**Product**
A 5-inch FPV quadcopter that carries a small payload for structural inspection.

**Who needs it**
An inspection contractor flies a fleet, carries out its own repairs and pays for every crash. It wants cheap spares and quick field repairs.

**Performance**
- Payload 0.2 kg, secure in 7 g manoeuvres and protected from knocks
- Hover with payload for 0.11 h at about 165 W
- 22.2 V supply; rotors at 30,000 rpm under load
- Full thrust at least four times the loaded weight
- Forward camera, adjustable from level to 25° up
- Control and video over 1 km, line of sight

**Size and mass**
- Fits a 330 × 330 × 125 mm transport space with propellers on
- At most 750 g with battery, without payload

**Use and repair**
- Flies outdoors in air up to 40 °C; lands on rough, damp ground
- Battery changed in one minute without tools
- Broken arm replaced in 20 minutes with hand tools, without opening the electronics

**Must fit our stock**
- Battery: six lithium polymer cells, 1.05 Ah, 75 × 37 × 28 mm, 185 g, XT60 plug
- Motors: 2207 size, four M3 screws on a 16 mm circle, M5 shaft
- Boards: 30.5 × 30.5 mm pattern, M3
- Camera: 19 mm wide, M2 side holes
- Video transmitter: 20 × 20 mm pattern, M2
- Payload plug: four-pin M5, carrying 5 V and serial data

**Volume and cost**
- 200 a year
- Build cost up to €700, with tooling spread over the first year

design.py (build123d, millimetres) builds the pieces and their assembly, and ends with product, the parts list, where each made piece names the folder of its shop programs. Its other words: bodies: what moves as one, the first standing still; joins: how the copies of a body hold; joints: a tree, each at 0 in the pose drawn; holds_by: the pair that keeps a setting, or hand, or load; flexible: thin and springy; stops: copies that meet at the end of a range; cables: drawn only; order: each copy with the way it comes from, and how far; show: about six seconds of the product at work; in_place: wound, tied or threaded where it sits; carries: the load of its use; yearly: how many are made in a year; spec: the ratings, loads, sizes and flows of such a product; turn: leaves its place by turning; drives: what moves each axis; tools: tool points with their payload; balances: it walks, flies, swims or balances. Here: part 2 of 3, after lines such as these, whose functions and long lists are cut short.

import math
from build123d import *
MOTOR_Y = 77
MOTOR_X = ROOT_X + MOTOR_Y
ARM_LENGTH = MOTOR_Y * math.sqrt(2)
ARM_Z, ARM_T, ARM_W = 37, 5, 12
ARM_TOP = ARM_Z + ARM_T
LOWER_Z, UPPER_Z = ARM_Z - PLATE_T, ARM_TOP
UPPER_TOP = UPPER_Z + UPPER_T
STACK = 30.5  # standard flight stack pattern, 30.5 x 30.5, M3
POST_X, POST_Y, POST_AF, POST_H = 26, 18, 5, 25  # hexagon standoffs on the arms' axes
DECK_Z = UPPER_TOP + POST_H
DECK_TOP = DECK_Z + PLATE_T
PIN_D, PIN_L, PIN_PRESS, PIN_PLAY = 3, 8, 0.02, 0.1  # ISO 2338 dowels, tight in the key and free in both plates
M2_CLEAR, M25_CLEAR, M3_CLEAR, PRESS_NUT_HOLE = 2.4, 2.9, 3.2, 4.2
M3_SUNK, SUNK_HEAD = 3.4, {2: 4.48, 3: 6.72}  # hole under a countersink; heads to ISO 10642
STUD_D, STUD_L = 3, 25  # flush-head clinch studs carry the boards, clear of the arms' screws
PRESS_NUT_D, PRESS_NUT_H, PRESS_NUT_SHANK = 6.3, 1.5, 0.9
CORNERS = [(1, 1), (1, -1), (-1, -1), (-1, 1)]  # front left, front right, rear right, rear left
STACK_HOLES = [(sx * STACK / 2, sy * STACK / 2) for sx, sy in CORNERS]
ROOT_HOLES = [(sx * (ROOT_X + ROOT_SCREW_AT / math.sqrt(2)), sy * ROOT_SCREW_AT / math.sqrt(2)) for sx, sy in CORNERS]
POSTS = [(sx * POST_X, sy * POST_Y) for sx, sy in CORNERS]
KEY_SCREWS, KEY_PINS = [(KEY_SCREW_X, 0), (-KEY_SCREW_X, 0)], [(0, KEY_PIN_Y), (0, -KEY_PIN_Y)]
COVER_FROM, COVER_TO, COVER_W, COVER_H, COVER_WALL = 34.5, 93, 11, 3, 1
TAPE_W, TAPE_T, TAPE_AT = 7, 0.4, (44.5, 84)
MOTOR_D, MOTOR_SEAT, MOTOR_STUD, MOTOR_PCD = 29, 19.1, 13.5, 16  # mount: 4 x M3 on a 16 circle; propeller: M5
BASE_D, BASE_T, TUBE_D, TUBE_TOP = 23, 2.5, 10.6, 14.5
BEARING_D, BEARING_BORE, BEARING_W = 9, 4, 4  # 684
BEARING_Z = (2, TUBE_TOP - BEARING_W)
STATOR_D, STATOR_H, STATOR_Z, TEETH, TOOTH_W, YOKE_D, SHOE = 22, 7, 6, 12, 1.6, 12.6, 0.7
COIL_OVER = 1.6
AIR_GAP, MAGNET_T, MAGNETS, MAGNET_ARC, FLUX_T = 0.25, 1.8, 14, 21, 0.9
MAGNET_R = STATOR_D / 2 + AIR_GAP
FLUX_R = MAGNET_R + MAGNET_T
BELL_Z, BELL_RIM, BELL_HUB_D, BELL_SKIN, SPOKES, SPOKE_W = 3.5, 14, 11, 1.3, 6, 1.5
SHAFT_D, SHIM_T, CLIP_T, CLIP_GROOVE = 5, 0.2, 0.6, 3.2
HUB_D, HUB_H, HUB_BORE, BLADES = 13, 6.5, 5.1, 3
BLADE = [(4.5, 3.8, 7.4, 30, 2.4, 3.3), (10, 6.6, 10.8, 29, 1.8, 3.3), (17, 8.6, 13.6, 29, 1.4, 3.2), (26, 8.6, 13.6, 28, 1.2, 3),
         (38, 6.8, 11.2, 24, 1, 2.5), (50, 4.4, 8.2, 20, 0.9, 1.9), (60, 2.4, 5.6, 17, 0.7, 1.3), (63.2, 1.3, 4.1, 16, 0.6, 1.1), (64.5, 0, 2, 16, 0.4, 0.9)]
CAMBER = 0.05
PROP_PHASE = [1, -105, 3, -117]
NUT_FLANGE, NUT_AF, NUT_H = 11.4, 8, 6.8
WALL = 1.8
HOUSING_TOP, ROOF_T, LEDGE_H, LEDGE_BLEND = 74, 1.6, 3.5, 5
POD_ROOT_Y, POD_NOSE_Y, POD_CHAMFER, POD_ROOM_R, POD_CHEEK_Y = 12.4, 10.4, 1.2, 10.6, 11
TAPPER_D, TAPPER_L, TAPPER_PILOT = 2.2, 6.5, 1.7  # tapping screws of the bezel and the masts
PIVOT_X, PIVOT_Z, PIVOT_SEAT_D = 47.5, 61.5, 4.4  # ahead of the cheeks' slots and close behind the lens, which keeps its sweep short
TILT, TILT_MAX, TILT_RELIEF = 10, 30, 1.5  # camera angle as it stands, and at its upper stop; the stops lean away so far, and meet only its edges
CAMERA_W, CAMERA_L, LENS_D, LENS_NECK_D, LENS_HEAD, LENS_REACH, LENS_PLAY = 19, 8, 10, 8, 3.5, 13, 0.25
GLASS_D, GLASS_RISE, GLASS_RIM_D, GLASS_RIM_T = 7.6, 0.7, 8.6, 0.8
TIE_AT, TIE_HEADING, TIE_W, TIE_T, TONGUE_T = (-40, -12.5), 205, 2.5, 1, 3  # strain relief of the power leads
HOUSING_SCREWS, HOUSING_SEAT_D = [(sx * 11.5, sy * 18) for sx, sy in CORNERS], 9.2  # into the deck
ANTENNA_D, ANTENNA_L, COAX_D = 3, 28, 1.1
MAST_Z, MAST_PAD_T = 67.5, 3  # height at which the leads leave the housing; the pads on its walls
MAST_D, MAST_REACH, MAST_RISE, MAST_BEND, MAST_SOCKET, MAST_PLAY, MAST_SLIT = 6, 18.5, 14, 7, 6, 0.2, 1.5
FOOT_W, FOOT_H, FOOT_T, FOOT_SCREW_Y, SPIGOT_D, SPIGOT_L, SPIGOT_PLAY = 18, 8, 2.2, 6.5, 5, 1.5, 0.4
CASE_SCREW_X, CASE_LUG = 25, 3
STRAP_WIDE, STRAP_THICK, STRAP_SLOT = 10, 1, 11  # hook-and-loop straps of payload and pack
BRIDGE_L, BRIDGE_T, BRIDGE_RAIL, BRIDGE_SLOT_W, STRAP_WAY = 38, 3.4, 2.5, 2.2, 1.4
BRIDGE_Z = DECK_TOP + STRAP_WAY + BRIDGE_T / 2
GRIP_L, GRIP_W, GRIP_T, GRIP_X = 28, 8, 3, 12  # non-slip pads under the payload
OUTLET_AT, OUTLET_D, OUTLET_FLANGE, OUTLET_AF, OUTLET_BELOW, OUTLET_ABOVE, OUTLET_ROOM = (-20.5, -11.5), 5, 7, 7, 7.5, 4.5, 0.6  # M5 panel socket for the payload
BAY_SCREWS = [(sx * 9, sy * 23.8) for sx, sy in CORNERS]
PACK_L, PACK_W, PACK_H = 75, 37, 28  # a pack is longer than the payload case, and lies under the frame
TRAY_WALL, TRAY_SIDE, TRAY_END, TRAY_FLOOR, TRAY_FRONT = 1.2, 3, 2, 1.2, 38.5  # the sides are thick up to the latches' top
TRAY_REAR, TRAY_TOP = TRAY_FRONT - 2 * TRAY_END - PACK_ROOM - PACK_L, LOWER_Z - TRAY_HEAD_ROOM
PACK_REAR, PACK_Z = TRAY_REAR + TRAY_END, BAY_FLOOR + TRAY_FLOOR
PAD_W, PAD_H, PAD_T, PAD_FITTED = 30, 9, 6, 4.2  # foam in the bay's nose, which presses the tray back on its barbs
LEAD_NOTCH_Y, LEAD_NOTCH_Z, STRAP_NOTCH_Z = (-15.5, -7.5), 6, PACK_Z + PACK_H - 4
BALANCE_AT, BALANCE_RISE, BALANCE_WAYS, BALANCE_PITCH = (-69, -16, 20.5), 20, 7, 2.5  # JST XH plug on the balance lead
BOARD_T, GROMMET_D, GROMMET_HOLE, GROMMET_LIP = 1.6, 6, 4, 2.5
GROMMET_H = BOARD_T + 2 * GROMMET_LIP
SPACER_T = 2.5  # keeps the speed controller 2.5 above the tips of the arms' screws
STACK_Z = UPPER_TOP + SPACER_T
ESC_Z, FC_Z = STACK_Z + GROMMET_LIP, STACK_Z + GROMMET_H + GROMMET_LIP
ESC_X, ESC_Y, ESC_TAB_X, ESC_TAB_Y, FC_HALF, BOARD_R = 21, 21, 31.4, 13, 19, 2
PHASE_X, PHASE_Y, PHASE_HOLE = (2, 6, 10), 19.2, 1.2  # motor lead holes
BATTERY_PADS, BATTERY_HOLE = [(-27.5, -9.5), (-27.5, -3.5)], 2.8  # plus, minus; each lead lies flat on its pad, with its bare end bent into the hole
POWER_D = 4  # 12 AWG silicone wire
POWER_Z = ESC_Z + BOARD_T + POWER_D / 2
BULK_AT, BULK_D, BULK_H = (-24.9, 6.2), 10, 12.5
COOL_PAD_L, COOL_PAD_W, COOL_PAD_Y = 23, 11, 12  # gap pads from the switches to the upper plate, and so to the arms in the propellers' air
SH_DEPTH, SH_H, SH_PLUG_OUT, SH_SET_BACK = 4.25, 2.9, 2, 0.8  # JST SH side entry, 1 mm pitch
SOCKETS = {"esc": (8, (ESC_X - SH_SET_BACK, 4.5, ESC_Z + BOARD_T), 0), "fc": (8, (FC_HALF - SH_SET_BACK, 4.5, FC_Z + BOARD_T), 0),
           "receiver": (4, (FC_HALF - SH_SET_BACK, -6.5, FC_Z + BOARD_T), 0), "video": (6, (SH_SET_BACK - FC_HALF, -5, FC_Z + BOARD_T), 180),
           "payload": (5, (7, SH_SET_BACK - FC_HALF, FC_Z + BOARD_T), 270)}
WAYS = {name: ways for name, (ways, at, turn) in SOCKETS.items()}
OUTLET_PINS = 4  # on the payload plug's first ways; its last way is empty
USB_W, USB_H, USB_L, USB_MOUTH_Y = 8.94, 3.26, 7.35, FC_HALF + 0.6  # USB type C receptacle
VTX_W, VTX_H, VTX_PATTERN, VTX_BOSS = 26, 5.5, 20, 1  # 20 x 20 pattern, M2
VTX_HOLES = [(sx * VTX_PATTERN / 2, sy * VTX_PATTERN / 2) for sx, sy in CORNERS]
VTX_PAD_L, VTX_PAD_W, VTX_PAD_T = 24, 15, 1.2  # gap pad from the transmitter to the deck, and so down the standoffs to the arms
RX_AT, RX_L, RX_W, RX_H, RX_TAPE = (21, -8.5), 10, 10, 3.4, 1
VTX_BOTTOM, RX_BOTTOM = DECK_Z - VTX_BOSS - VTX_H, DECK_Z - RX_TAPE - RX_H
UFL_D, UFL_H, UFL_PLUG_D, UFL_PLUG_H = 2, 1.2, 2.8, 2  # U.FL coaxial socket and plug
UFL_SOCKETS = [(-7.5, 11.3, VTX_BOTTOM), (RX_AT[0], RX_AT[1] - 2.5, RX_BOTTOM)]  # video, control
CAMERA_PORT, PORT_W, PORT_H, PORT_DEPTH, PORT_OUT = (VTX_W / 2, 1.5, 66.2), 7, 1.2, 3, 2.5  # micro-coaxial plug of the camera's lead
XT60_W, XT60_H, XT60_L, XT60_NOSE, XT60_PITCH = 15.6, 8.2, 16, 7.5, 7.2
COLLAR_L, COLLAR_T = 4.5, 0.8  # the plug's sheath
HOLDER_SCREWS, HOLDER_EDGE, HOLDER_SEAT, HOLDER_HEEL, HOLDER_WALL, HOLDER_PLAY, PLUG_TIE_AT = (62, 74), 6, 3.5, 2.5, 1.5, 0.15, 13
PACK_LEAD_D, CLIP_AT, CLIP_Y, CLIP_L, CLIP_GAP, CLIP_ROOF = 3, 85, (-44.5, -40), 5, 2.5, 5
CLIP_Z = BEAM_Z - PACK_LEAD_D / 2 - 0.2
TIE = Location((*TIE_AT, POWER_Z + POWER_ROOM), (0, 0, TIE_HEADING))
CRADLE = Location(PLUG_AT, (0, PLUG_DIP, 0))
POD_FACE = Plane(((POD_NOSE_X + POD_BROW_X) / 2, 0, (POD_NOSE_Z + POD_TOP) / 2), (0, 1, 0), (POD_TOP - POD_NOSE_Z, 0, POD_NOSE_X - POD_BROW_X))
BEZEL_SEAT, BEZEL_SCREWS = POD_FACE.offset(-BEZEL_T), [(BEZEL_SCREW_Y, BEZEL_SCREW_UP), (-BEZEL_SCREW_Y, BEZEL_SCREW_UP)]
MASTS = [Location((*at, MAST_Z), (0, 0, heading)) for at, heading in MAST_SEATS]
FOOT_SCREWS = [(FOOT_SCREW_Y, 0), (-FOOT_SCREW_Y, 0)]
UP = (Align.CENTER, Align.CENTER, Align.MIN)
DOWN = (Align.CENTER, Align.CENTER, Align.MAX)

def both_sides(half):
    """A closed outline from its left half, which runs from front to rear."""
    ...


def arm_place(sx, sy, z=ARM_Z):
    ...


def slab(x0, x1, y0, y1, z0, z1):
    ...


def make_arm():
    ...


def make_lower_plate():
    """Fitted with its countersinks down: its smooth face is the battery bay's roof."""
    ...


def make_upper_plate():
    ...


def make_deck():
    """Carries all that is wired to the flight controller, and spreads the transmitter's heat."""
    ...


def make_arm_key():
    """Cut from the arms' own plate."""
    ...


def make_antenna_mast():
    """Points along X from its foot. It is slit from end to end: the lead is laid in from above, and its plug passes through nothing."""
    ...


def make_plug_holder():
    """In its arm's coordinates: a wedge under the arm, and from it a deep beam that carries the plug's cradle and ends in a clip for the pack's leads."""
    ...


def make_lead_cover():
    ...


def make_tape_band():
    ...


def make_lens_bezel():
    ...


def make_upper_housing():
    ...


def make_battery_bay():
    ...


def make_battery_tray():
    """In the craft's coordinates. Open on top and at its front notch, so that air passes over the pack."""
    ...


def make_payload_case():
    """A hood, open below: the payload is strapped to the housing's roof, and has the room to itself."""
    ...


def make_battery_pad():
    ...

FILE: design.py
# ================================================================ boards
def make_speed_controller():
    with BuildPart() as board:
        with BuildSketch() as outline:
            Polygon(*both_sides([(ESC_X, ESC_Y), (-ESC_X, ESC_Y), (-ESC_X, ESC_TAB_Y), (-ESC_TAB_X, ESC_TAB_Y)]), align=None)
            fillet(outline.vertices(), BOARD_R)
        extrude(amount=BOARD_T)
        with Locations(*STACK_HOLES):
            Hole(GROMMET_HOLE / 2)
        with Locations(*[(sx * x, sy * PHASE_Y) for sx, sy in CORNERS for x in PHASE_X]):
            Hole(PHASE_HOLE / 2)
        with Locations(*BATTERY_PADS):
            Hole(BATTERY_HOLE / 2)
    return board.part


def make_flight_controller():
    with BuildPart() as board:
        with BuildSketch():
            RectangleRounded(2 * FC_HALF, 2 * FC_HALF, BOARD_R)
        extrude(amount=BOARD_T)
        with Locations(*STACK_HOLES):
            Hole(GROMMET_HOLE / 2)
    return board.part


# ================================================================ bought: motor and propeller
def ring(outer, inner, z0, z1):
    with BuildPart() as tube:
        with BuildSketch(Plane.XY.offset(z0)):
            Circle(outer / 2)
            Circle(inner / 2, mode=Mode.SUBTRACT)
        extrude(amount=z1 - z0)
    return tube.part


def make_motor_base():
    with BuildPart() as base:
        with BuildSketch():
            Circle(BASE_D / 2)
            with PolarLocations(BASE_D / 2 + 0.5, 3, -90, 270):
                Circle(4, mode=Mode.SUBTRACT)  # air gaps; the leads leave on the fourth side
        extrude(amount=BASE_T)
        Cylinder(TUBE_D / 2, TUBE_TOP, align=UP)
        Cylinder(TUBE_D / 2 + 0.6, STATOR_Z, align=UP)  # the stator's shoulder
        Hole(BEARING_D / 2 - 0.6)
        for z0, z1 in ((0, BEARING_Z[0] + BEARING_W), (BEARING_Z[1], TUBE_TOP)):
            with Locations((0, 0, z0)):
                Cylinder(BEARING_D / 2, z1 - z0, align=UP, mode=Mode.SUBTRACT)
        with PolarLocations(MOTOR_PCD / 2, 4, 45):
            Hole(1.5)  # M3
    return base.part


def make_stator():
    with BuildPart() as stator:  # 0.2 mm laminations
        with BuildSketch(Plane.XY.offset(STATOR_Z)):
            Circle(STATOR_D / 2)
            Circle(STATOR_D / 2 - SHOE, mode=Mode.SUBTRACT)
            with PolarLocations(STATOR_D / 2, TEETH, 180 / TEETH):
                Rectangle(3, 1.3, mode=Mode.SUBTRACT)
            with PolarLocations((YOKE_D + STATOR_D - SHOE) / 4 - 0.1, TEETH):
                Rectangle((STATOR_D - YOKE_D) / 2, TOOTH_W)
            Circle(YOKE_D / 2)
            Circle(TUBE_D / 2, mode=Mode.SUBTRACT)
        extrude(amount=STATOR_H)
    return stator.part


def make_windings():
    inner, outer = YOKE_D / 2 + 0.1, STATOR_D / 2 - SHOE - 0.3
    middle, height = STATOR_Z + STATOR_H / 2, STATOR_H + 2 * COIL_OVER
    with BuildPart() as coil:
        for r, tall in ((inner, height - 0.8), (outer, height)):
            with BuildSketch(Plane.YZ.offset(r)):
                with Locations((0, middle)):
                    SlotOverall(tall, 2 * r * math.tan(math.pi / TEETH) - 0.3, rotation=90)
        loft()
        with Locations((outer, 0, middle)):
            Box(2 * outer, TOOTH_W, STATOR_H, mode=Mode.SUBTRACT)
    with BuildPart() as windings:
        with PolarLocations(0, TEETH):
            add(coil.part)
        add(ring(2 * inner + 2, 2 * inner - 0.6, STATOR_Z - COIL_OVER + 0.1, STATOR_Z - 0.5))  # links from coil to coil
    return windings.part


def make_bell():
    outer, hub = MOTOR_D / 2, BELL_HUB_D / 2
    with BuildPart() as bell:
        with BuildSketch(Plane.XZ):
            Polygon((SHAFT_D / 2, TUBE_TOP + 1), (hub - 1, TUBE_TOP + 1), (hub, MOTOR_SEAT - BELL_SKIN - 0.4), (FLUX_R - 0.6, BELL_RIM - 0.2), (FLUX_R - 0.6, STATOR_Z + STATOR_H),
                    (FLUX_R + FLUX_T, STATOR_Z + STATOR_H), (FLUX_R + FLUX_T, BELL_Z), (outer - 0.2, BELL_Z), (outer, BELL_Z + 0.4), (outer, BELL_RIM - 0.4), (outer - 0.6, BELL_RIM + 0.3),
                    (hub, MOTOR_SEAT - 0.3), (hub, MOTOR_SEAT), (SHAFT_D / 2, MOTOR_SEAT), align=None)
        revolve(axis=Axis.Z)
        with BuildSketch(Plane.XY.offset(STATOR_Z + STATOR_H + 0.3)) as windows:
            Circle(FLUX_R + 0.1)
            Circle(hub + 0.3, mode=Mode.SUBTRACT)
            with PolarLocations(outer / 2, SPOKES):
                Rectangle(outer, SPOKE_W, mode=Mode.SUBTRACT)
            fillet(windows.vertices(), 0.8)
        extrude(amount=MOTOR_SEAT, mode=Mode.SUBTRACT)
    return bell.part


def make_flux_ring():
    return ring(2 * (FLUX_R + FLUX_T), 2 * FLUX_R, BELL_Z + 1, STATOR_Z + STATOR_H)


def make_magnet():
    with BuildPart() as magnet:
        with BuildSketch(Plane.XZ):
            with Locations((MAGNET_R, STATOR_Z)):
                Rectangle(MAGNET_T, STATOR_H, align=(Align.MIN, Align.MIN))
        revolve(axis=Axis.Z, revolution_arc=MAGNET_ARC)
    return magnet.part


def make_motor_shaft():
    groove, top = BEARING_Z[0] - SHIM_T, MOTOR_SEAT + MOTOR_STUD
    with BuildPart() as shaft:
        with BuildSketch(Plane.XZ):
            Polygon((0, 0.3), (BEARING_BORE / 2, 0.3), (BEARING_BORE / 2, groove - CLIP_T), (CLIP_GROOVE / 2, groove - CLIP_T), (CLIP_GROOVE / 2, groove), (BEARING_BORE / 2, groove),
                    (BEARING_BORE / 2, TUBE_TOP), (2.8, TUBE_TOP), (2.8, TUBE_TOP + 0.3), (3.5, TUBE_TOP + 0.3), (3.5, TUBE_TOP + 1), (SHAFT_D / 2, TUBE_TOP + 1),
                    (SHAFT_D / 2, top - 0.5), (SHAFT_D / 2 - 0.5, top), (1.1, top), (1.1, top - 3), (0, top - 3), align=None)
        revolve(axis=Axis.Z)
    return shaft.part


def make_bearing_outer():
    return ring(BEARING_D, 5.9, 0, BEARING_W)


def make_bearing_inner():
    return ring(5.6, BEARING_BORE, 0, BEARING_W)


def make_shim():
    return ring(5.6, BEARING_BORE, 0, SHIM_T)


def make_e_clip():
    with BuildPart() as clip:
        with BuildSketch():
            Circle(3.5)
            Circle(CLIP_GROOVE / 2, mode=Mode.SUBTRACT)
            Rectangle(4, 2.7, align=(Align.MIN, Align.CENTER), mode=Mode.SUBTRACT)
        extrude(amount=CLIP_T)
    return clip.part


def aerofoil(radius, lead, plan_chord, angle, thickness, height, hand):
    """A blade's section at that radius; hand 1 turns anticlockwise from above, its leading edge raised."""
    a = math.radians(angle)
    chord = plan_chord / math.cos(a)

    def point(f, side):
        along = chord * (0.5 - f)
        rise = 4 * CAMBER * chord * f * (1 - f) + side * thickness * 1.3 * math.sqrt(f) * (1 - 0.93 * f)
        return Vector(radius, hand * (lead - plan_chord / 2 + along * math.cos(a) - rise * math.sin(a)), height + along * math.sin(a) + rise * math.cos(a) - 0.3)

    stations = (1, 0.75, 0.5, 0.28, 0.12, 0.03)
    points = [*(point(f, 1) for f in stations), point(0, 0), *(point(f, -1) for f in reversed(stations))]
    return Face(Wire([Edge.make_spline(points, parameters=list(range(len(points)))), Edge.make_line(points[-1], points[0])]))


def propeller(hand):
    with BuildPart() as blade:
        loft([aerofoil(*row, hand) for row in BLADE])
    with BuildPart() as prop:
        Cylinder(HUB_D / 2, HUB_H, align=UP)
        with PolarLocations(0, BLADES):
            add(blade.part)
        Hole(HUB_BORE / 2)
    return prop.part


def make_propeller_ccw():
    return propeller(1)


def make_propeller_cw():
    return propeller(-1)


# ================================================================ bought: fasteners
def lock_nut(d, af, height, flange=0.0):
    with BuildPart() as nut:
        with BuildSketch():
            RegularPolygon(af / 2, 6, major_radius=False)
        extrude(amount=0.65 * height)
        Cylinder(0.48 * af, height, align=UP)
        fillet(nut.edges().group_by(Axis.Z)[-1], 0.1 * af)
        if flange:
            with BuildSketch(Plane.XZ):
                Polygon((0, 0), (flange / 2, 0), (flange / 2, 0.9), (af / 2 - 0.2, 1.9), (0, 1.9), align=None)
            revolve(axis=Axis.Z)
        Hole(d / 2)
    return nut.part


def make_propeller_nut():
    return lock_nut(SHAFT_D, NUT_AF, NUT_H, NUT_FLANGE)


def make_stack_nut():
    return lock_nut(3, 5.5, 4)


def button_screw(d, length):
    head, high, socket = {2: (3.5, 1.3, 1.3), 2.5: (4.7, 1.4, 1.5), 3: (5.7, 1.65, 2)}[d]
    with BuildPart() as screw:
        with BuildSketch(Plane.XZ):
            with BuildLine():
                Polyline((0.2 * head, high), (0, high), (0, -length), (0.38 * d, -length), (d / 2, 0.12 * d - length), (d / 2, 0), (head / 2, 0), (head / 2, 0.15 * high))
                RadiusArc((head / 2, 0.15 * high), (0.2 * head, high), -0.55 * head)
            make_face()
        revolve(axis=Axis.Z)
        with BuildSketch(Plane.XY.offset(high)):
            RegularPolygon(socket / 2, 6, major_radius=False)
        extrude(amount=-0.65 * high, mode=Mode.SUBTRACT)
    return screw.part


def countersunk_screw(d, length):
    head, socket = SUNK_HEAD[d], {2: 1.3, 3: 2}[d]
    with BuildPart() as screw:
        with BuildSketch(Plane.XZ):
            Polygon((0, 0), (0, -length), (0.4 * d, -length), (d / 2, 0.1 * d - length), (d / 2, (d - head) / 2), (head / 2, 0), align=None)
        revolve(axis=Axis.Z)
        with BuildSketch():
            RegularPolygon(socket / 2, 6, major_radius=False)
        extrude(amount=-0.4 * d, mode=Mode.SUBTRACT)
    return screw.part

def make_press_nut():
    with BuildPart() as nut:
        Cylinder(PRESS_NUT_D / 2, PRESS_NUT_H, align=UP)
        Cylinder(PRESS_NUT_HOLE / 2, PRESS_NUT_SHANK, align=DOWN)
        Hole(1.5)
    return nut.part


def tapping_screw():
    r, head, high = TAPPER_D / 2, 2.1, 1.8
    with BuildPart() as screw:
        with BuildSketch(Plane.XZ):
            Polygon((0, high), (0, -TAPPER_L), (0.2, -TAPPER_L), (r, 1.6 * r - TAPPER_L), (r, 0), (head, 0), (head, 1), (1.4, high), align=None)
        revolve(axis=Axis.Z)
        with BuildSketch(Plane.XY.offset(high)):
            Rectangle(2, 0.5)
            Rectangle(0.5, 2)
        extrude(amount=-0.9, mode=Mode.SUBTRACT)
    return screw.part


def pin(d, length):
    with BuildPart() as rod:
        Cylinder(d / 2, length, align=UP)
        chamfer(rod.edges().filter_by(GeomType.CIRCLE), 0.3)
    return rod.part


def make_stack_stud():
    with BuildPart() as stud:
        Cylinder(STUD_D / 2, STUD_L, align=UP)
        chamfer(stud.edges().sort_by(Axis.Z)[-1], 0.36)
    return stud.part


def hexagon(af, bore, height):
    with BuildPart() as bar:
        with BuildSketch():
            RegularPolygon(af / 2, 6, major_radius=False)
            Circle(bore / 2, mode=Mode.SUBTRACT)
        extrude(amount=height)
    return bar.part


def make_standoff():
    return hexagon(POST_AF, 3, POST_H)


def make_stack_spacer():
    return ring(GROMMET_D, M3_CLEAR, 0, SPACER_T)


def sheet_pad(length, width, thickness):
    with BuildPart() as pad:
        Box(length, width, thickness, align=UP)
    return pad.part


def band(plane, inside, thickness, width):
    """A closed strap or tie round that outline."""
    with BuildPart() as strap:
        with BuildSketch(plane):
            add(inside)
            offset(amount=thickness)
            add(inside, mode=Mode.SUBTRACT)
        extrude(amount=width / 2, both=True)
    return strap.part


def make_battery_strap():
    """In the craft's coordinates: lengthwise round pack and tray, closed at the rear, where its end is a pull tab."""
    top, front = PACK_Z + PACK_H, TRAY_FRONT - STRAP_THICK
    inside = Polygon((TRAY_REAR, PACK_Z), (front, PACK_Z), (front, STRAP_NOTCH_Z), (PACK_REAR + PACK_L, top), (PACK_REAR, top), (TRAY_REAR, STRAP_NOTCH_Z), align=None)
    loop = band(Plane.XZ, inside, STRAP_THICK, STRAP_WIDE)
    with BuildPart() as strap:
        add([loop, slab(TRAY_REAR - 2 * STRAP_THICK, TRAY_REAR - STRAP_THICK, -STRAP_WIDE / 2, STRAP_WIDE / 2, PACK_Z + 1, STRAP_NOTCH_Z)])
    return strap.part


def make_payload_strap():
    """Closed flat round the roof's bridge, with no payload in it."""
    return band(Plane.YZ, SlotOverall(BRIDGE_L, BRIDGE_T), STRAP_THICK, STRAP_WIDE)


def cable_tie(inside, side):
    """Closed round what lies along X, with its head at that Y."""
    loop = band(Plane.YZ, inside, TIE_T, TIE_W)
    with BuildPart() as tie:
        add(loop)
        with Locations((0, side, -2)):
            Box(4.7, 3.6, 5, align=(Align.CENTER, Align.MAX, Align.MIN))
    return tie.part


def make_cable_tie():
    """Round the two power leads and the tongue above them."""
    with BuildSketch() as inside:
        with Locations((0, -POWER_D / 2)):
            Rectangle(2 * POWER_D, POWER_D + TONGUE_T, align=(Align.CENTER, Align.MIN))
        fillet(inside.vertices().group_by(Axis.Y)[0], POWER_D / 2)
    return cable_tie(inside.sketch, -POWER_D)


def make_plug_tie():
    """Round the power plug and its cradle."""
    half, top = XT60_W / 2 + HOLDER_PLAY + HOLDER_WALL, XT60_H / 2
    return cable_tie(Polygon((half, -top - HOLDER_WALL), (half, 0), (XT60_W / 2, top), (2 - XT60_W / 2, top), (-half, 0), (-half, -top - HOLDER_WALL), align=None), -half)


def insert(d):
    return ring(d + 1, d, -4, 0)


def make_grommet():
    with BuildPart() as grommet:
        Cylinder(GROMMET_D / 2, GROMMET_H, align=UP)
        chamfer(grommet.edges().filter_by(GeomType.CIRCLE), 0.4)
        add(ring(GROMMET_D + 1, GROMMET_HOLE, GROMMET_LIP, GROMMET_LIP + BOARD_T), mode=Mode.SUBTRACT)
        Hole(1.53)
    return grommet.part


# ================================================================ bought: electrics
def make_camera():
    """Looks along X; its side screws lie on Y."""
    with BuildPart() as camera:
        with BuildSketch(Plane.YZ):
            RectangleRounded(CAMERA_W, CAMERA_W, 2)
        extrude(amount=CAMERA_L / 2, both=True)
        with Locations(Rot(0, 90, 0)):
            Cylinder(LENS_D / 2, LENS_REACH - LENS_HEAD - 1.5, align=UP)
            Cylinder(LENS_NECK_D / 2, LENS_REACH - LENS_HEAD, align=UP)
        with Locations(Location((LENS_REACH, 0, 0), (0, 90, 0))):
            Cylinder(LENS_D / 2, LENS_HEAD, align=DOWN)
            chamfer(camera.faces().sort_by(Axis.X)[-1].edges(), 0.3)
            Cylinder(GLASS_D / 2, GLASS_RISE, align=DOWN, mode=Mode.SUBTRACT)
        with Locations(Location((LENS_REACH - GLASS_RISE, 0, 0), (0, 90, 0))):
            Cylinder(GLASS_RIM_D / 2, GLASS_RIM_T, align=DOWN, mode=Mode.SUBTRACT)  # the front ring grips the glass by its rim
        for s in (1, -1):
            with Locations(Location((0, s * CAMERA_W / 2, 0), (s * 90, 0, 0))):
                Cylinder(1, 4.5, align=UP, mode=Mode.SUBTRACT)  # M2
    return camera.part


def make_lens():
    front, back = LENS_REACH - GLASS_RISE, LENS_REACH - GLASS_RISE - GLASS_RIM_T
    with BuildPart() as lens:
        with BuildSketch():
            with BuildLine():
                Polyline((LENS_REACH, 0), (back, 0), (back, GLASS_RIM_D / 2), (front, GLASS_RIM_D / 2), (front, GLASS_D / 2))
                TangentArc((LENS_REACH, 0), (front, GLASS_D / 2), tangent=(0, 1))
            make_face()
        revolve(axis=Axis.X)
    return lens.part


def make_video_transmitter():
    """Hangs from its four bosses at z = 0, fins down."""
    with BuildPart() as vtx:
        with BuildSketch(Plane.XY.offset(-VTX_BOSS)):
            RectangleRounded(VTX_W, VTX_W, 3)
        extrude(amount=-VTX_H)
        with Locations((0, 0, -VTX_BOSS - VTX_H)), GridLocations(0, 2.2, 1, 9):
            Box(VTX_W, 1.2, 1.2, align=UP, mode=Mode.SUBTRACT)
        with Locations(*VTX_HOLES):
            Cylinder(2.2, VTX_BOSS, align=DOWN)
            Hole(1, 5)  # M2
        with Locations(Vector(UFL_SOCKETS[0]) - (0, 0, DECK_Z)):
            Cylinder(UFL_D / 2, UFL_H, align=DOWN)
        with Locations(Vector(CAMERA_PORT) - (0, 0, DECK_Z)):
            Box(PORT_DEPTH, PORT_W, PORT_H, align=(Align.MAX, Align.CENTER, Align.CENTER), mode=Mode.SUBTRACT)
    return vtx.part


def make_camera_plug():
    with BuildPart() as plug:
        Box(PORT_DEPTH, PORT_W + 0.06, PORT_H, align=(Align.MAX, Align.CENTER, Align.CENTER))
        Box(PORT_OUT, PORT_W + 2, PORT_H + 1, align=(Align.MIN, Align.CENTER, Align.CENTER))
    return plug.part


def make_antenna_plug():
    with BuildPart() as plug:
        Cylinder(UFL_PLUG_D / 2, UFL_PLUG_H, align=DOWN)
        Hole(UFL_D / 2 - 0.02, UFL_H)
    return plug.part


def make_payload_outlet():
    """Its flange lies on z = 0; a plug screws into its top."""
    with BuildPart() as outlet:
        Cylinder(OUTLET_D / 2, OUTLET_BELOW, align=DOWN)
        Cylinder(OUTLET_FLANGE / 2, OUTLET_ABOVE, align=UP)
        with BuildSketch(Plane.XY.offset(OUTLET_ABOVE)):
            Circle(OUTLET_D / 2)
            Circle(1.6, mode=Mode.SUBTRACT)
            with PolarLocations(0.85, OUTLET_PINS, 45):
                Circle(0.3)
            with Locations((1.6, 0)):
                Rectangle(0.8, 0.6)  # key way
        extrude(amount=-3, mode=Mode.SUBTRACT)
    return outlet.part


def make_receiver():
    with BuildPart() as receiver:
        Box(RX_L, RX_W, RX_H, align=DOWN)
        fillet(receiver.edges().filter_by(Axis.X), 0.8)
        with Locations(Vector(UFL_SOCKETS[1]) - (*RX_AT, DECK_Z - RX_TAPE)):
            Cylinder(UFL_D / 2, UFL_H, align=DOWN)
    return receiver.part


def make_receiver_tape():
    with BuildPart() as tape:
        Box(RX_L - 2, RX_W - 2, RX_TAPE, align=DOWN)
    return tape.part


def make_antenna():
    with BuildPart() as antenna:
        Cylinder(ANTENNA_D / 2, ANTENNA_L, align=UP)
        fillet(antenna.edges().sort_by(Axis.Z)[-1], 1.2)
    return antenna.part


def make_battery():
    with BuildPart() as pack:
        Box(PACK_L, PACK_W, PACK_H, align=(Align.MIN, Align.CENTER, Align.MIN))
        fillet(pack.edges(), 2)
    return pack.part


def make_balance_plug():
    """Its leads enter at x = 0."""
    with BuildPart() as plug:
        Box(7.5, (BALANCE_WAYS + 0.3) * BALANCE_PITCH, 4.1, align=(Align.MAX, Align.CENTER, Align.CENTER))
        with Locations((0, 0, 0.8)):
            Box(0.8, (BALANCE_WAYS + 0.9) * BALANCE_PITCH, 5.7, align=(Align.MAX, Align.CENTER, Align.CENTER))
        with Locations((-7.5, 0, 0)), GridLocations(0, BALANCE_PITCH, 1, BALANCE_WAYS):
            Box(8, 1, 1, mode=Mode.SUBTRACT)
    return plug.part


def make_bulk_capacitor():
    with BuildPart() as can:
        Box(BULK_D + 0.3, BULK_D + 0.3, 1.5, align=UP)
        chamfer(can.edges().filter_by(Axis.Z), 1)
        Cylinder(BULK_D / 2, BULK_H, align=UP)
        fillet(can.edges().group_by(Axis.Z)[-1], 0.6)
    return can.part


def make_usb_socket():
    """Mouth at y = 0, facing +Y; it lies on z = 0."""
    with BuildPart() as socket:
        with BuildSketch(Plane.XZ):
            with Locations((0, USB_H / 2)):
                RectangleRounded(USB_W, USB_H, 1.3)
        extrude(amount=USB_L)
        with BuildSketch(Plane.XZ):
            with Locations((0, USB_H / 2)):
                RectangleRounded(8.34, 2.56, 1.1)
                Rectangle(6.69, 0.7, mode=Mode.SUBTRACT)
        extrude(amount=6.2, mode=Mode.SUBTRACT)
    return socket.part


def sh_nose(ways, grip=0.0):
    """The part of a plug that enters its socket; it sits off centre, and so goes in one way only."""
    return slab(1 - SH_DEPTH, 0, -(ways + 0.6 + grip) / 2, (ways + 0.6 + grip) / 2, 0.5, SH_H - 0.7)


def sh_socket(ways):
    with BuildPart() as socket:
        Box(SH_DEPTH, ways + 2, SH_H, align=(Align.MAX, Align.CENTER, Align.MIN))
        add(sh_nose(ways), mode=Mode.SUBTRACT)
    return socket.part


def sh_plug(ways):
    with BuildPart() as plug:
        add([sh_nose(ways, 0.06), slab(0, SH_PLUG_OUT, -(ways + 2) / 2, (ways + 2) / 2, 0.2, SH_H - 0.2)])
    return plug.part


def xt60_section(inset=0.0):
    """XT60: two corners are cut off beside the minus contact, which keys the plug; plus lies at the square side, toward +Y."""
    with BuildSketch(Plane.YZ) as section:
        Rectangle(XT60_W - 2 * inset, XT60_H - 2 * inset)
        chamfer(section.vertices().group_by(Axis.X)[0], 2.6 - 0.6 * inset)
    return section.sketch


def make_power_plug():
    with BuildPart() as plug:
        extrude(xt60_section(), amount=XT60_L, dir=(1, 0, 0))
        extrude(xt60_section(-COLLAR_T), amount=COLLAR_L, dir=(1, 0, 0))
        fillet(plug.faces().sort_by(Axis.X)[0].edges(), 0.5)
        extrude(Pos(XT60_L, 0, 0) * xt60_section(0.9), amount=XT60_NOSE, dir=(-1, 0, 0), mode=Mode.SUBTRACT)
    return plug.part


def make_battery_plug():
    with BuildPart() as plug:
        extrude(xt60_section(), amount=XT60_L - XT60_NOSE, dir=(1, 0, 0))
        fillet(plug.faces().sort_by(Axis.X)[-1].edges(), 1)
        extrude(xt60_section(0.9), amount=XT60_NOSE, dir=(-1, 0, 0))
    return plug.part


# ================================================================ places
MOTORS = [arm_place(sx, sy, ARM_TOP) * Pos(ARM_LENGTH, 0, 0) for sx, sy in CORNERS]
ROTORS = [Location((sx * MOTOR_X, sy * MOTOR_Y, ARM_TOP), (0, 0, phase)) for (sx, sy), phase in zip(CORNERS, PROP_PHASE)]
CAMERA = Location((PIVOT_X, 0, PIVOT_Z), (0, -TILT, 0))
HOLDER = arm_place(-1, -1)
PLUG = HOLDER * CRADLE
BALANCE = Location(BALANCE_AT, (0, BALANCE_RISE, 0))
SOCKET_PLACES = {name: Location(at, (0, 0, turn)) for name, (ways, at, turn) in SOCKETS.items()}
ANTENNAS = [mast * Pos(MAST_REACH, 0, MAST_RISE - MAST_SOCKET) for mast in MASTS]
FLIP = Rot(180, 0, 0)

if __name__ == "__main__":
    arm, cover, tape = make_arm(), make_lead_cover(), make_tape_band()
    base, stator, windings, bell, flux_ring, magnet, shaft = make_motor_base(), make_stator(), make_windings(), make_bell(), make_flux_ring(), make_magnet(), make_motor_shaft()
    outer_ring, inner_ring, shim, e_clip = make_bearing_outer(), make_bearing_inner(), make_shim(), make_e_clip()
    prop_cw, prop_ccw, prop_nut = make_propeller_cw(), make_propeller_ccw(), make_propeller_nut()
    press_nut, standoff, grommet, stack_nut, antenna = make_press_nut(), make_standoff(), make_grommet(), make_stack_nut(), make_antenna()
    motor_screw, case_screw, bay_screw, camera_screw = button_screw(3, 8), button_screw(3, 8), button_screw(2.5, 6), button_screw(2, 5)
    root_screw, key_screw, post_screw, vtx_screw = countersunk_screw(3, 12), countersunk_screw(3, 12), countersunk_screw(3, 16), countersunk_screw(2, 6)
    deck_screw, housing_screw, bezel_screw, bay_insert, case_insert = countersunk_screw(3, 8), countersunk_screw(3, 8), tapping_screw(), insert(2.5), insert(3)
    mast_screw, holder_screw = tapping_screw(), button_screw(3, 8)
    ribbon_socket, ribbon_plug, spacer, stud, dowel = sh_socket(WAYS["fc"]), sh_plug(WAYS["fc"]), make_stack_spacer(), make_stack_stud(), pin(PIN_D, PIN_L)
    cool_pad, grip, mast, antenna_plug = sheet_pad(COOL_PAD_L, COOL_PAD_W, ESC_Z - UPPER_TOP), sheet_pad(GRIP_W, GRIP_L, GRIP_T), make_antenna_mast(), make_antenna_plug()
    press_nuts = [Pos(x, y, UPPER_TOP) for x, y in ROOT_HOLES + KEY_SCREWS] + [Pos(x, y, DECK_Z) * FLIP for x, y in HOUSING_SCREWS]
    assembly = Compound(children=[
        Location((0, 0, ARM_Z)) * FLIP * make_lower_plate(),  # Lower plate-1
        Location((0, 0, ARM_Z)) * make_arm_key(),  # Arm key-1
        *[Pos(x, y, ARM_Z + (ARM_T - PIN_L) / 2) * dowel for x, y in KEY_PINS],  # Key pin
        *[Pos(x, y, LOWER_Z) * FLIP * key_screw for x, y in KEY_SCREWS],  # Key screw
        *[arm_place(sx, sy) * arm for sx, sy in CORNERS],  # Arm
        Location((0, 0, UPPER_Z)) * make_upper_plate(),  # Upper plate-1
        *[place * press_nut for place in press_nuts],  # Press nut
        *[Pos(x, y, LOWER_Z) * FLIP * root_screw for x, y in ROOT_HOLES],  # Root screw
        *[Pos(x, y, UPPER_Z) * stud for x, y in STACK_HOLES],  # Stack stud
        *[Pos(x, y, LOWER_Z) * FLIP * post_screw for x, y in POSTS],  # Standoff screw
        *[Pos(x, y, UPPER_TOP) * standoff for x, y in POSTS],  # Standoff
        *[m * base for m in MOTORS],  # Motor base
        *[m * stator for m in MOTORS],  # Motor stator
        *[m * windings for m in MOTORS],  # Motor windings
        *[m * Pos(0, 0, z) * outer_ring for m in MOTORS for z in BEARING_Z],  # Motor bearing outer ring
        *[r * Pos(0, 0, z) * inner_ring for r in ROTORS for z in BEARING_Z],  # Motor bearing inner ring
        *[r * shaft for r in ROTORS],  # Motor shaft
        *[r * bell for r in ROTORS],  # Motor bell
        *[r * flux_ring for r in ROTORS],  # Motor flux ring
        *[r * Rot(0, 0, k * 360 / MAGNETS) * magnet for r in ROTORS for k in range(MAGNETS)],  # Motor magnet
        *[r * Pos(0, 0, BEARING_Z[0] - SHIM_T) * shim for r in ROTORS],  # Motor shim
        *[r * Pos(0, 0, BEARING_Z[0] - SHIM_T - CLIP_T) * e_clip for r in ROTORS],  # Motor clip
        *[m * Rot(0, 0, 45 + 90 * k) * Pos(MOTOR_PCD / 2, 0, -ARM_T) * FLIP * motor_screw for m in MOTORS for k in range(4)],  # Motor screw
        *[r * Pos(0, 0, MOTOR_SEAT) * prop_ccw for r in ROTORS[0::2]],  # Propeller CCW
        *[r * Pos(0, 0, MOTOR_SEAT) * prop_cw for r in ROTORS[1::2]],  # Propeller CW
        *[r * Pos(0, 0, MOTOR_SEAT + HUB_H) * prop_nut for r in ROTORS],  # Propeller nut
        *[arm_place(sx, sy, ARM_TOP) * cover for sx, sy in CORNERS],  # Lead cover
        *[arm_place(sx, sy) * Pos(u, 0, 0) * tape for sx, sy in CORNERS for u in TAPE_AT],  # Tape band
        *[Pos(x, y, UPPER_TOP) * spacer for x, y in STACK_HOLES],  # Stack spacer
        *[Pos(0, s * COOL_PAD_Y, UPPER_TOP) * cool_pad for s in (1, -1)],  # Controller thermal pad
        Location((0, 0, ESC_Z)) * make_speed_controller(),  # Speed controller-1
        Location((*BULK_AT, ESC_Z + BOARD_T)) * make_bulk_capacitor(),  # Bulk capacitor-1
        Location((0, 0, FC_Z)) * make_flight_controller(),  # Flight controller-1
        Location((0, USB_MOUTH_Y, FC_Z + BOARD_T)) * make_usb_socket(),  # USB socket-1
        *[Pos(x, y, z - GROMMET_LIP) * grommet for z in (ESC_Z, FC_Z) for x, y in STACK_HOLES],  # Grommet
        *[Pos(x, y, STACK_Z + 2 * GROMMET_H) * stack_nut for x, y in STACK_HOLES],  # Stack nut
        *[SOCKET_PLACES[name] * ribbon_socket for name in ("esc", "fc")],  # Ribbon socket
        *[SOCKET_PLACES[name] * ribbon_plug for name in ("esc", "fc")],  # Ribbon plug
        SOCKET_PLACES["receiver"] * sh_socket(WAYS["receiver"]),  # Receiver socket-1
        SOCKET_PLACES["receiver"] * sh_plug(WAYS["receiver"]),  # Receiver plug-1
        SOCKET_PLACES["video"] * sh_socket(WAYS["video"]),  # Video socket-1
        SOCKET_PLACES["video"] * sh_plug(WAYS["video"]),  # Video plug-1
        SOCKET_PLACES["payload"] * sh_socket(WAYS["payload"]),  # Payload socket-1
        SOCKET_PLACES["payload"] * sh_plug(WAYS["payload"]),  # Payload plug-1
        Location((0, 0, DECK_Z)) * make_deck(),  # Deck-1
        *[Pos(x, y, DECK_TOP) * deck_screw for x, y in POSTS],  # Deck screw
        Location((0, 0, DECK_Z)) * FLIP * sheet_pad(VTX_PAD_L, VTX_PAD_W, VTX_PAD_T),  # Transmitter thermal pad-1
        Location((0, 0, DECK_Z)) * make_video_transmitter(),  # Video transmitter-1
        *[Pos(x, y, DECK_TOP) * vtx_screw for x, y in VTX_HOLES],  # Transmitter screw
        Location(CAMERA_PORT) * make_camera_plug(),  # Camera plug-1
        Location((*OUTLET_AT, DECK_TOP)) * make_payload_outlet(),  # Payload outlet-1
        Location((*OUTLET_AT, DECK_Z)) * FLIP * hexagon(OUTLET_AF, OUTLET_D, 2),  # Outlet nut-1
        *[Pos(*at) * antenna_plug for at in UFL_SOCKETS],  # Antenna plug
        Location((*RX_AT, DECK_Z)) * make_receiver_tape(),  # Receiver tape-1
        Location((*RX_AT, DECK_Z - RX_TAPE)) * make_receiver(),  # Receiver-1
        Location((0, 0, 0)) * make_upper_housing(),  # Upper housing-1
        *[Pos(x, y, HOUSING_TOP) * housing_screw for x, y in HOUSING_SCREWS],  # Housing screw
        *[Pos(s * CASE_SCREW_X, 0, HOUSING_TOP) * case_insert for s in (1, -1)],  # Case insert
        *[place * mast for place in MASTS],  # Antenna mast
        *[place * Plane.YZ.offset(FOOT_T).location * Pos(*at) * mast_screw for place in MASTS for at in FOOT_SCREWS],  # Mast screw
        ANTENNAS[0] * antenna,  # Video antenna-1
        ANTENNAS[1] * make_antenna(),  # Control antenna-1
        CAMERA * make_camera(),  # Camera-1
        CAMERA * make_lens(),  # Camera lens-1
        *[CAMERA * Pos(0, s * POD_CHEEK_Y, 0) * Rot(-s * 90, 0, 0) * camera_screw for s in (1, -1)],  # Camera screw
        BEZEL_SEAT.location * make_lens_bezel(),  # Lens bezel-1
        *[POD_FACE.location * Pos(x, y) * bezel_screw for x, y in BEZEL_SCREWS],  # Bezel screw
        *[Pos(s * GRIP_X, 0, HOUSING_TOP) * grip for s in (1, -1)],  # Payload pad
        Location((0, 0, BRIDGE_Z)) * make_payload_strap(),  # Payload strap-1
        Location((0, 0, HOUSING_TOP)) * make_payload_case(),  # Payload case-1
        *[Pos(s * CASE_SCREW_X, 0, HOUSING_TOP + CASE_LUG) * case_screw for s in (1, -1)],  # Case screw
        Location((0, 0, 0)) * make_battery_bay(),  # Battery bay-1
        *[Pos(x, y, LOWER_Z) * bay_insert for x, y in BAY_SCREWS],  # Bay insert
        *[Pos(x, y, ARM_Z) * bay_screw for x, y in BAY_SCREWS],  # Bay screw
        Location((0, 0, 0)) * make_battery_tray(),  # Battery tray-1
        Location((TRAY_FRONT + PAD_FITTED, 0, PACK_Z + PAD_H / 2), (0, -90, 0)) * make_battery_pad(),  # Battery pad-1
        Location((PACK_REAR, 0, PACK_Z)) * make_battery(),  # Battery-1
        Location((0, 0, 0)) * make_battery_strap(),  # Battery strap-1
        BALANCE * make_balance_plug(),  # Balance plug-1
        TIE * make_cable_tie(),  # Cable tie-1
        HOLDER * make_plug_holder(),  # Plug holder-1
        *[HOLDER * Pos(u, 0, -HOLDER_SEAT) * FLIP * holder_screw for u in HOLDER_SCREWS],  # Holder screw
        PLUG * Pos(PLUG_TIE_AT, 0, 0) * make_plug_tie(),  # Plug tie-1
        PLUG * make_power_plug(),  # Power plug-1
        PLUG * Pos(XT60_L, 0, 0) * make_battery_plug(),  # Battery plug-1
    ])


# ================================================================ wiring
def xyz(vector):
    return [round(v, 2) for v in vector]


def through(place, *stations, body="frame"):
    """Points of a cable, each (point, direction) in the coordinates of that place."""
    turn = Location((0, 0, 0), place.orientation)
    return [[body, xyz((place * Pos(*p)).position), xyz((turn * Pos(Vector(way).normalized())).position)] for p, way in stations]


HERE = Location()
X, Y, Z, BACK, RIGHT, BELOW = (1, 0, 0), (0, 1, 0), (0, 0, 1), (-1, 0, 0), (0, -1, 0), (0, 0, -1)


def motor_lead(sx, sy, k):
    """From under the speed controller, round the standoff and under the arm's cover to the motor."""
    side, lane = sx * sy, (1 - k) * 1.9
    flipped = lambda p: (sx * p[0], sy * p[1], p[2])
    across = lambda p: (p[0], side * p[1], p[2])
    start, low = ((PHASE_X[k], PHASE_Y, ESC_Z - 0.9), [(1, 0.55, 0), (1, 0.5, -0.45), (1, 0.05, -0.25)][k]), UPPER_TOP + 1
    beside_damper = [((13, 22.3, 47.3), (1, 0, -0.1)), ((15, 21.5, 45.3), (1, 0.05, -0.1)), ((16, 19.6, 46.4), (1, 0.05, -0.25))][k]
    inside = [start, beside_damper, ((POST_X, POST_Y + 5.9 + lane, low), (1, 0.38, -0.05))]
    outside = [((COVER_FROM + 0.5, 1.2 + 1.1 * lane, 2.2), (1, -0.45, -0.2)), ((43, lane, 1), X), ((COVER_TO, lane, 1), X), ((ARM_LENGTH - BASE_D / 2, lane, 1.3), X)]
    return {"d": 1.8, "finish": "black rubber", "through": through(HERE, *[(flipped(p), flipped(w)) for p, w in inside]) + through(arm_place(sx, sy, ARM_TOP), *[(across(p), across(w)) for p, w in outside])}


def lanes(ways):
    return [k - (ways - 1) / 2 for k in range(ways)]


def from_plug(name, lane):
    return through(SOCKET_PLACES[name], ((SH_PLUG_OUT, lane, SH_H / 2), X))


def loop_back(name, lane, reach, z):
    """Out of the plug, up, and back at that height: slack enough to pull the plug."""
    rise = z - SOCKETS[name][1][2]
    return from_plug(name, lane) + through(SOCKET_PLACES[name], ((reach, lane, SH_H / 2), X), ((reach + BEND, lane, SH_H / 2 + BEND), Z), ((reach + BEND, lane, rise - BEND), Z), ((reach, lane, rise), BACK))


def payload_lead(k, lane):
    """Up from the plug, aft along the wall, round the stack nut and up into the outlet."""
    x, y, z = SOCKETS["payload"][1]
    wall, height = y - SH_PLUG_OUT - BEND, z + SH_H / 2 + 2 * BEND + 0.9 * k
    end = Vector(*OUTLET_AT, DECK_TOP - OUTLET_BELOW) - (0.9 * lanes(OUTLET_PINS)[k], 0, 0)
    return from_plug("payload", lane) + through(HERE, ((x + lane, wall, z + SH_H / 2 + BEND), Z), ((x + lane - BEND, wall, height), BACK), ((-STACK / 2 + 2, wall, height), BACK),
                                                ((end.X, end.Y - BEND - 3, end.Z - BEND), (0, 1, -0.1)), (tuple(end), Z))


def camera_lead():
    """130 long, laid in three turns: the housing lifts off and lies on the front arms while the plug is worked."""
    x, y, top = CAMERA_PORT
    radius, turns, bottom = 5.5, 3, 61.4
    centre, steps = Vector(x + 10, y + radius), 4 * turns
    coil = [((*tuple(centre + Vector(0, -radius).rotate(Axis.Z, -90 * k))[:2], bottom + (top - bottom) * k / steps), tuple(Vector(BACK).rotate(Axis.Z, -90 * k))) for k in range(steps + 1)]
    return through(CAMERA, ((-CAMERA_L / 2, y, 1.5), BACK), body="camera") + through(HERE, *coil, ((x + PORT_OUT, y, top), BACK))


def antenna_lead(k, way, *stations):
    """From the radio's plug, through the slit in the housing's wall and along the mast's slit into the antenna."""
    plug = Vector(UFL_SOCKETS[k]) + Vector(way).normalized() * UFL_PLUG_D / 2 - (0, 0, UFL_H)
    in_mast = [((-MAST_PAD_T - WALL - 2, 0, 0), X), ((MAST_REACH - MAST_BEND, 0, 0), X), ((MAST_REACH, 0, MAST_BEND), Z), ((MAST_REACH, 0, MAST_RISE - MAST_SOCKET), Z)]
    return {"d": COAX_D, "finish": "grey rubber", "through": through(HERE, (tuple(plug), way), *stations) + through(MASTS[k], *in_mast)}


def pack_lead(y, slot, pin):
    """From the pack through its slot in the holder, and in a half circle into the back of its plug."""
    back = 2 * XT60_L - XT60_NOSE
    tail = (CRADLE * Pos(back, pin, 0)).position
    radius = math.hypot(tail.Y - slot, tail.Z - CLIP_Z) / 2
    loop = [((CLIP_AT, slot, CLIP_Z), X), ((tail.X - 1, slot, CLIP_Z), X), ((tail.X + radius - 1, (tail.Y + slot) / 2, CLIP_Z + 0.9), (0, 1, 0.2))]
    return through(HERE, ((PACK_REAR, y, 28), BACK)) + through(HOLDER, *loop) + through(PLUG, ((back, pin, 0), BACK))


BEND = 2.4
VTX_MID, RX_MID = VTX_BOTTOM + VTX_H / 2, RX_BOTTOM + RX_H / 2
RED = "#d63a34 plastic"
WIRE = [RED, "black rubber", "#e3c020 plastic", *["#e8e8e8 plastic"] * 5]

# Supply rails
#   VBAT   6S pack, 21 to 25.2 V, 60 A lasting and 140 A in bursts: 14 AWG pack leads, XT60, 12 AWG leads, speed controller with its 470 uF polymer capacitor
#   +10V   0.1 A: converter on the speed controller, for the four gate drivers; from it 3.3 V, 0.05 A, for its four processors
#   +9V    1 A: converter on the flight controller, fed with VBAT by the ribbon; video transmitter and camera
#   +5V    1 A: converter on the flight controller; the payload, behind a resettable fuse of 0.5 A
#   +4V5   0.5 A: from +5V or from USB, each through a diode; receiver. From it +3V3, 0.3 A: processor, gyro, barometer and recorder
# Loads and inputs
#   motors 1 to 4: one three-phase bridge each (40 V, 1.8 mOhm switches), and the motor's own three 20 AWG leads; back-EMF sensing, no encoder or brake
#     the 35 A peak is for seconds only; the speed controller loses 9 W at 60 A, and passes it through its gap pads to the frame
#   throttle (DShot) and current signal: 8-way ribbon. Receiver: 4-way lead, UART. Video transmitter: 6-way lead, UART. Camera: coaxial lead to the transmitter
#   payload: four wires in a 5-way plug, to the outlet in the deck, 5 V and UART. Antennas: a U.FL lead each
#   pack: no protection circuit, as on all flight packs; the flight controller measures its voltage and current and warns the pilot; 7-way balance lead for the charger
#   stop: the radio's arming switch and the link failsafe stop the motors; the XT60 isolates the pack
cables = [
    *[motor_lead(sx, sy, k) for sx, sy in CORNERS for k in range(3)],
    {"d": POWER_D, "finish": RED, "through": through(HERE, ((*BATTERY_PADS[0], POWER_Z), (-1, -0.35, 0))) + through(TIE, ((0, POWER_D / 2, 0), X)) + through(HERE, ((-54.5, -23.5, 50.2), (-1, -1, -0.4)))
     + through(PLUG, ((0, XT60_PITCH / 2, 0), X))},
    {"d": POWER_D, "finish": "black rubber", "through": through(HERE, ((*BATTERY_PADS[1], POWER_Z), (-1, -0.55, 0))) + through(TIE, ((0, -POWER_D / 2, 0), X)) + through(HERE, ((-57.5, -20.5, 47.7), (-1, -0.8, -0.5)))
     + through(PLUG, ((0, -XT60_PITCH / 2, 0), X))},
    {"d": PACK_LEAD_D, "finish": RED, "through": pack_lead(-9.5, CLIP_Y[0], XT60_PITCH / 2)},
    {"d": PACK_LEAD_D, "finish": "black rubber", "through": pack_lead(-13.5, CLIP_Y[1], -XT60_PITCH / 2)},
    *[{"d": 1.4, "finish": "black rubber" if k else RED, "through": through(HERE, ((PACK_REAR, -14, 8 + 1.7 * k), (-1, -0.1, 0)), ((-53, -19 + k, 12 + k), (-1, 0.1 * lane, 0.45 - 0.06 * k)))
       + through(BALANCE, ((0, BALANCE_PITCH * lane, 0), BACK))} for k, lane in enumerate(lanes(BALANCE_WAYS))],
    *[{"d": 0.8, "finish": WIRE[k], "through": from_plug("esc", lane) + through(SOCKET_PLACES["esc"], ((5, lane, SH_H / 2), X), ((5 + GROMMET_H / 2, lane, (SH_H + GROMMET_H) / 2), Z), ((5, lane, SH_H / 2 + GROMMET_H), BACK))
       + through(SOCKET_PLACES["fc"], ((SH_PLUG_OUT, lane, SH_H / 2), BACK))} for k, lane in enumerate(lanes(WAYS["fc"]))],
    *[{"d": 0.8, "finish": WIRE[k], "through": loop_back("receiver", lane, RX_AT[0] + RX_L / 2 - SOCKETS["receiver"][1][0], RX_MID)} for k, lane in enumerate(lanes(WAYS["receiver"]))],
    *[{"d": 0.8, "finish": WIRE[k], "through": loop_back("video", lane, 5, VTX_MID) + through(HERE, ((-VTX_W / 2, SOCKETS["video"][1][1] - lane, VTX_MID), X))} for k, lane in enumerate(lanes(WAYS["video"]))],
    *[{"d": 0.8, "finish": WIRE[k], "through": payload_lead(k, lane)} for k, lane in enumerate(lanes(WAYS["payload"])[:OUTLET_PINS])],
    {"d": 1.5, "finish": "black rubber", "through": camera_lead()},
    antenna_lead(0, (-1, -0.2, 0), ((-14, 10.2, 61.8), (-1, -0.1, 0.25)), ((-20, 10, 65.3), (-1, 0, 0.6))),
    antenna_lead(1, (-1, 0.7, -0.2), ((12, -5, 61.6), (-1, 1, 0)), ((1, 11.5, 61.5), (-0.25, 1, 0)), ((0, 17, 64.2), (0, 1, 0.9))),
]


# ================================================================ product
def copies(name, count, first=1):
    return [f"{name}-{k}" for k in range(first, first + count)]


def thread(male, d, pitch, start, end):
    return {"male": male, "d": d, "pitch": pitch, "from": xyz(start), "to": xyz(end)}


def stator_parts(n):
    return [f"Motor base-{n}", f"Motor stator-{n}", f"Motor windings-{n}", *copies("Motor bearing outer ring", 2, 2 * n - 1)]


def rotor_parts(n):
    return [f"Motor bell-{n}", f"Motor shaft-{n}", f"Motor flux ring-{n}", f"Motor shim-{n}", f"Motor clip-{n}", *copies("Motor bearing inner ring", 2, 2 * n - 1), *copies("Motor magnet", MAGNETS, MAGNETS * (n - 1) + 1)]


def put(names, way, travel):
    return {"put": names, "from": list(way), "travel": travel}


MOTOR = "brushless outrunner motor 2207, 1855 KV, 25.2 V, 35 A and 842 W peak, 12N14P, shaft M5"
CAMERA_UNIT = "digital FPV micro camera 19 x 19, 1080p, M8 lens of 130 x 74 degrees, 0.5 W"
ARM_ALLOY, PLATE_ALLOY = "aluminium 7075-T6", "aluminium 6061-T6"  # the plates are soft enough for clinch nuts and studs
BLACK = "black anodised"
ROTOR_NAMES = ["front left rotor", "front right rotor", "rear right rotor", "rear left rotor"]
PROPELLERS = ["Propeller CCW-1", "Propeller CW-1", "Propeller CCW-2", "Propeller CW-2"]
SPIN = [1, -1, 1, -1]
PITCH_CIRCLE = [Vector(MOTOR_PCD / 2, 0).rotate(Axis.Z, 45 + 90 * k) for k in range(4)]

product = {
    "name": "5-inch FPV payload quadcopter",
    "yearly": 200,
    "pieces": {
        "Arm": {"folder": "arm", "material": ARM_ALLOY, "finish": BLACK, "threads": [thread(False, 3, 0.5, (u, 0, 0), (u, 0, ARM_T)) for u in HOLDER_SCREWS]},
        "Lower plate": {"folder": "lower_plate", "material": PLATE_ALLOY, "finish": BLACK},
        "Upper plate": {"folder": "upper_plate", "material": PLATE_ALLOY, "finish": BLACK},
        "Deck": {"folder": "deck", "material": PLATE_ALLOY, "finish": BLACK},
        "Arm key": {"folder": "arm_key", "material": ARM_ALLOY, "finish": BLACK},
        "Antenna mast": {"folder": "antenna_mast", "material": "PA12", "finish": "#242528 plastic"},
        "Plug holder": {"folder": "plug_holder", "material": "PA12", "finish": "#161617 plastic"},
        "Lens bezel": {"folder": "lens_bezel", "material": "PA12", "finish": "#242528 plastic"},
        "Lead cover": {"folder": "lead_cover", "material": "PA12", "finish": "#161617 plastic"},
        "Upper housing": {"folder": "upper_housing", "material": "PA12", "finish": "#242528 plastic"},
        "Battery bay": {"folder": "battery_bay", "material": "PA12", "finish": "#242528 plastic"},
        "Payload case": {"folder": "payload_case", "material": "ASA", "finish": "#e6e3d8 plastic"},
        "Battery tray": {"folder": "battery_tray", "material": "PA12", "finish": "#e6e3d8 plastic"},
        "Battery pad": {"folder": "battery_pad", "material": "foam", "finish": "black foam"},
        "Speed controller": {"folder": "speed_controller", "material": "FR4", "finish": "black plastic"},
        "Flight controller": {"folder": "flight_controller", "material": "FR4", "finish": "black plastic"},
        "Motor base": {"bought": MOTOR, "material": "aluminium 7075", "finish": "black anodised", "grams": 3.2, "threads": [thread(False, 3, 0.5, p, p + Vector(0, 0, BASE_T)) for p in PITCH_CIRCLE]},
        "Motor stator": {"bought": MOTOR, "material": "electrical steel", "finish": "#2c3a30 paint", "grams": 7},
        "Motor windings": {"bought": MOTOR, "material": "copper", "finish": "copper", "grams": 5.6},
        "Motor bearing outer ring": {"bought": MOTOR, "material": "bearing steel", "finish": "steel", "grams": 0.7},
        "Motor bearing inner ring": {"bought": MOTOR, "material": "bearing steel", "finish": "steel", "grams": 0.3},
        "Motor shaft": {"bought": MOTOR, "material": "titanium alloy", "finish": "steel", "grams": 2.1, "threads": [thread(True, SHAFT_D, 0.8, (0, 0, MOTOR_SEAT + 3), (0, 0, MOTOR_SEAT + MOTOR_STUD))]},
        "Motor bell": {"bought": MOTOR, "material": "aluminium 7075", "finish": "#222224 paint", "grams": 2.6},
        "Motor flux ring": {"bought": MOTOR, "material": "steel", "finish": "blackened steel", "grams": 4.2},
        "Motor magnet": {"bought": MOTOR, "material": "neodymium N52H", "finish": "nickel", "grams": 0.35},
        "Motor shim": {"bought": MOTOR, "material": "steel", "finish": "steel", "grams": 0.02},
        "Motor clip": {"bought": MOTOR, "material": "spring steel", "finish": "blackened steel", "grams": 0.1},
        "Propeller CCW": {"bought": "three-blade propeller 5.1 x 4.3, anticlockwise, bore 5", "material": "PC", "finish": "clear", "grams": 4},
        "Propeller CW": {"bought": "three-blade propeller 5.1 x 4.3, clockwise, bore 5", "material": "PC", "finish": "clear", "grams": 4},
        "Propeller nut": {"bought": "flanged nylon-insert lock nut M5", "material": "aluminium 7075", "finish": "#2e2d2c paint", "grams": 0.9, "threads": [thread(False, SHAFT_D, 0.8, (0, 0, 0), (0, 0, NUT_H))]},
        # these screws go in with medium thread lock, but for the case screws, which have a nylon patch
        "Motor screw": {"bought": "ISO7380 M3x8", "finish": "blackened steel"},
        "Key screw": {"bought": "ISO10642 M3x12", "finish": "blackened steel"},
        "Root screw": {"bought": "ISO10642 M3x12", "finish": "blackened steel"},
        "Standoff screw": {"bought": "ISO10642 M3x16", "finish": "blackened steel"},
        "Deck screw": {"bought": "ISO10642 M3x8", "finish": "blackened steel"},
        "Holder screw": {"bought": "ISO7380 M3x8", "finish": "blackened steel"},
        "Case screw": {"bought": "ISO7380 M3x8", "finish": "blackened steel"},
        "Bay screw": {"bought": "ISO7380 M2.5x6", "finish": "blackened steel"},
        "Housing screw": {"bought": "ISO10642 M3x8", "finish": "blackened steel"},
        "Transmitter screw": {"bought": "ISO10642 M2x6", "finish": "blackened steel"},
        "Camera screw": {"bought": "button head screw M2x5, 10.9, with nylon locking patch", "material": "steel", "finish": "blackened steel", "grams": 0.17, "threads": [thread(True, 2, 0.4, (0, 0, 0), (0, 0, -5))]},
        "Bezel screw": {"bought": "TAPPING 2.2x6.5", "finish": "blackened steel"},
        "Mast screw": {"bought": "TAPPING 2.2x6.5", "finish": "blackened steel"},
        "Press nut": {"bought": "CLINCH M3"},
        "Stack stud": {"bought": "STUD M3x25"},
        "Key pin": {"bought": "ISO2338 3x8"},
        "Stack nut": {"bought": "ISO10511 M3"},
        "Bay insert": {"bought": "INSERT M2.5x4"},
        "Case insert": {"bought": "INSERT M3x4"},
        "Standoff": {"bought": "hexagon aluminium standoff M3 x 25, 5 across flats", "material": "aluminium", "finish": "black anodised", "grams": 1, "threads": [thread(False, 3, 0.5, (0, 0, 0), (0, 0, POST_H))]},
        "Stack spacer": {"bought": "nylon spacer 3.2 x 6 x 2.5", "material": "PA6", "finish": "black plastic", "grams": 0.06},
        **{name: {"bought": "cable tie 2.5 x 100, nylon, 80 N", "material": "pa66", "finish": "black plastic", "grams": 0.3, "flexible": True} for name in ("Cable tie", "Plug tie")},
        **{name: {"bought": "hook-and-loop strap 10 x 250, rubber-faced", "material": "fabric", "finish": "#141414 rubber", "grams": 1.5} for name in ("Battery strap", "Payload strap")},
        "Payload pad": {"bought": "self-adhesive non-slip pad, 3 thick", "material": "silicone", "finish": "black rubber", "grams": 0.8},
        "Controller thermal pad": {"bought": "soft insulating thermal gap pad 6 W/mK, 5 thick", "material": "silicone", "finish": "grey rubber", "grams": 4},
        "Transmitter thermal pad": {"bought": "soft insulating thermal gap pad 6 W/mK, 1.2 thick", "material": "silicone", "finish": "grey rubber", "grams": 1.4},
        "Grommet": {"bought": "flight stack damper M3, for a 4 mm hole", "material": "silicone", "finish": "#3a9fd0 plastic", "grams": 0.13},
        "Tape band": {"bought": "self-adhesive cloth harness tape, slit to 7 wide", "material": "fabric", "finish": "#141414 rubber", "grams": 0.1},
        "Bulk capacitor": {"bought": "polymer hybrid capacitor 470 uF 35 V, 10 x 12.5, 12 mOhm, 4 A ripple at 125 C", "material": "aluminium", "finish": "aluminium", "grams": 1.6},  # staked with silicone
        "USB socket": {"bought": "USB-C receptacle, 16 pins", "material": "stainless steel", "finish": "steel", "grams": 0.8},
        **{f"{name} {kind}": {"bought": f"JST SH {kind}, {ways} ways, 1 A", "material": "PA6", "finish": "#efe9d8 plastic", "grams": 0.03 * ways}
           for name, ways in (("Ribbon", WAYS["fc"]), ("Video", WAYS["video"]), ("Receiver", WAYS["receiver"]), ("Payload", WAYS["payload"])) for kind in ("socket", "plug")},
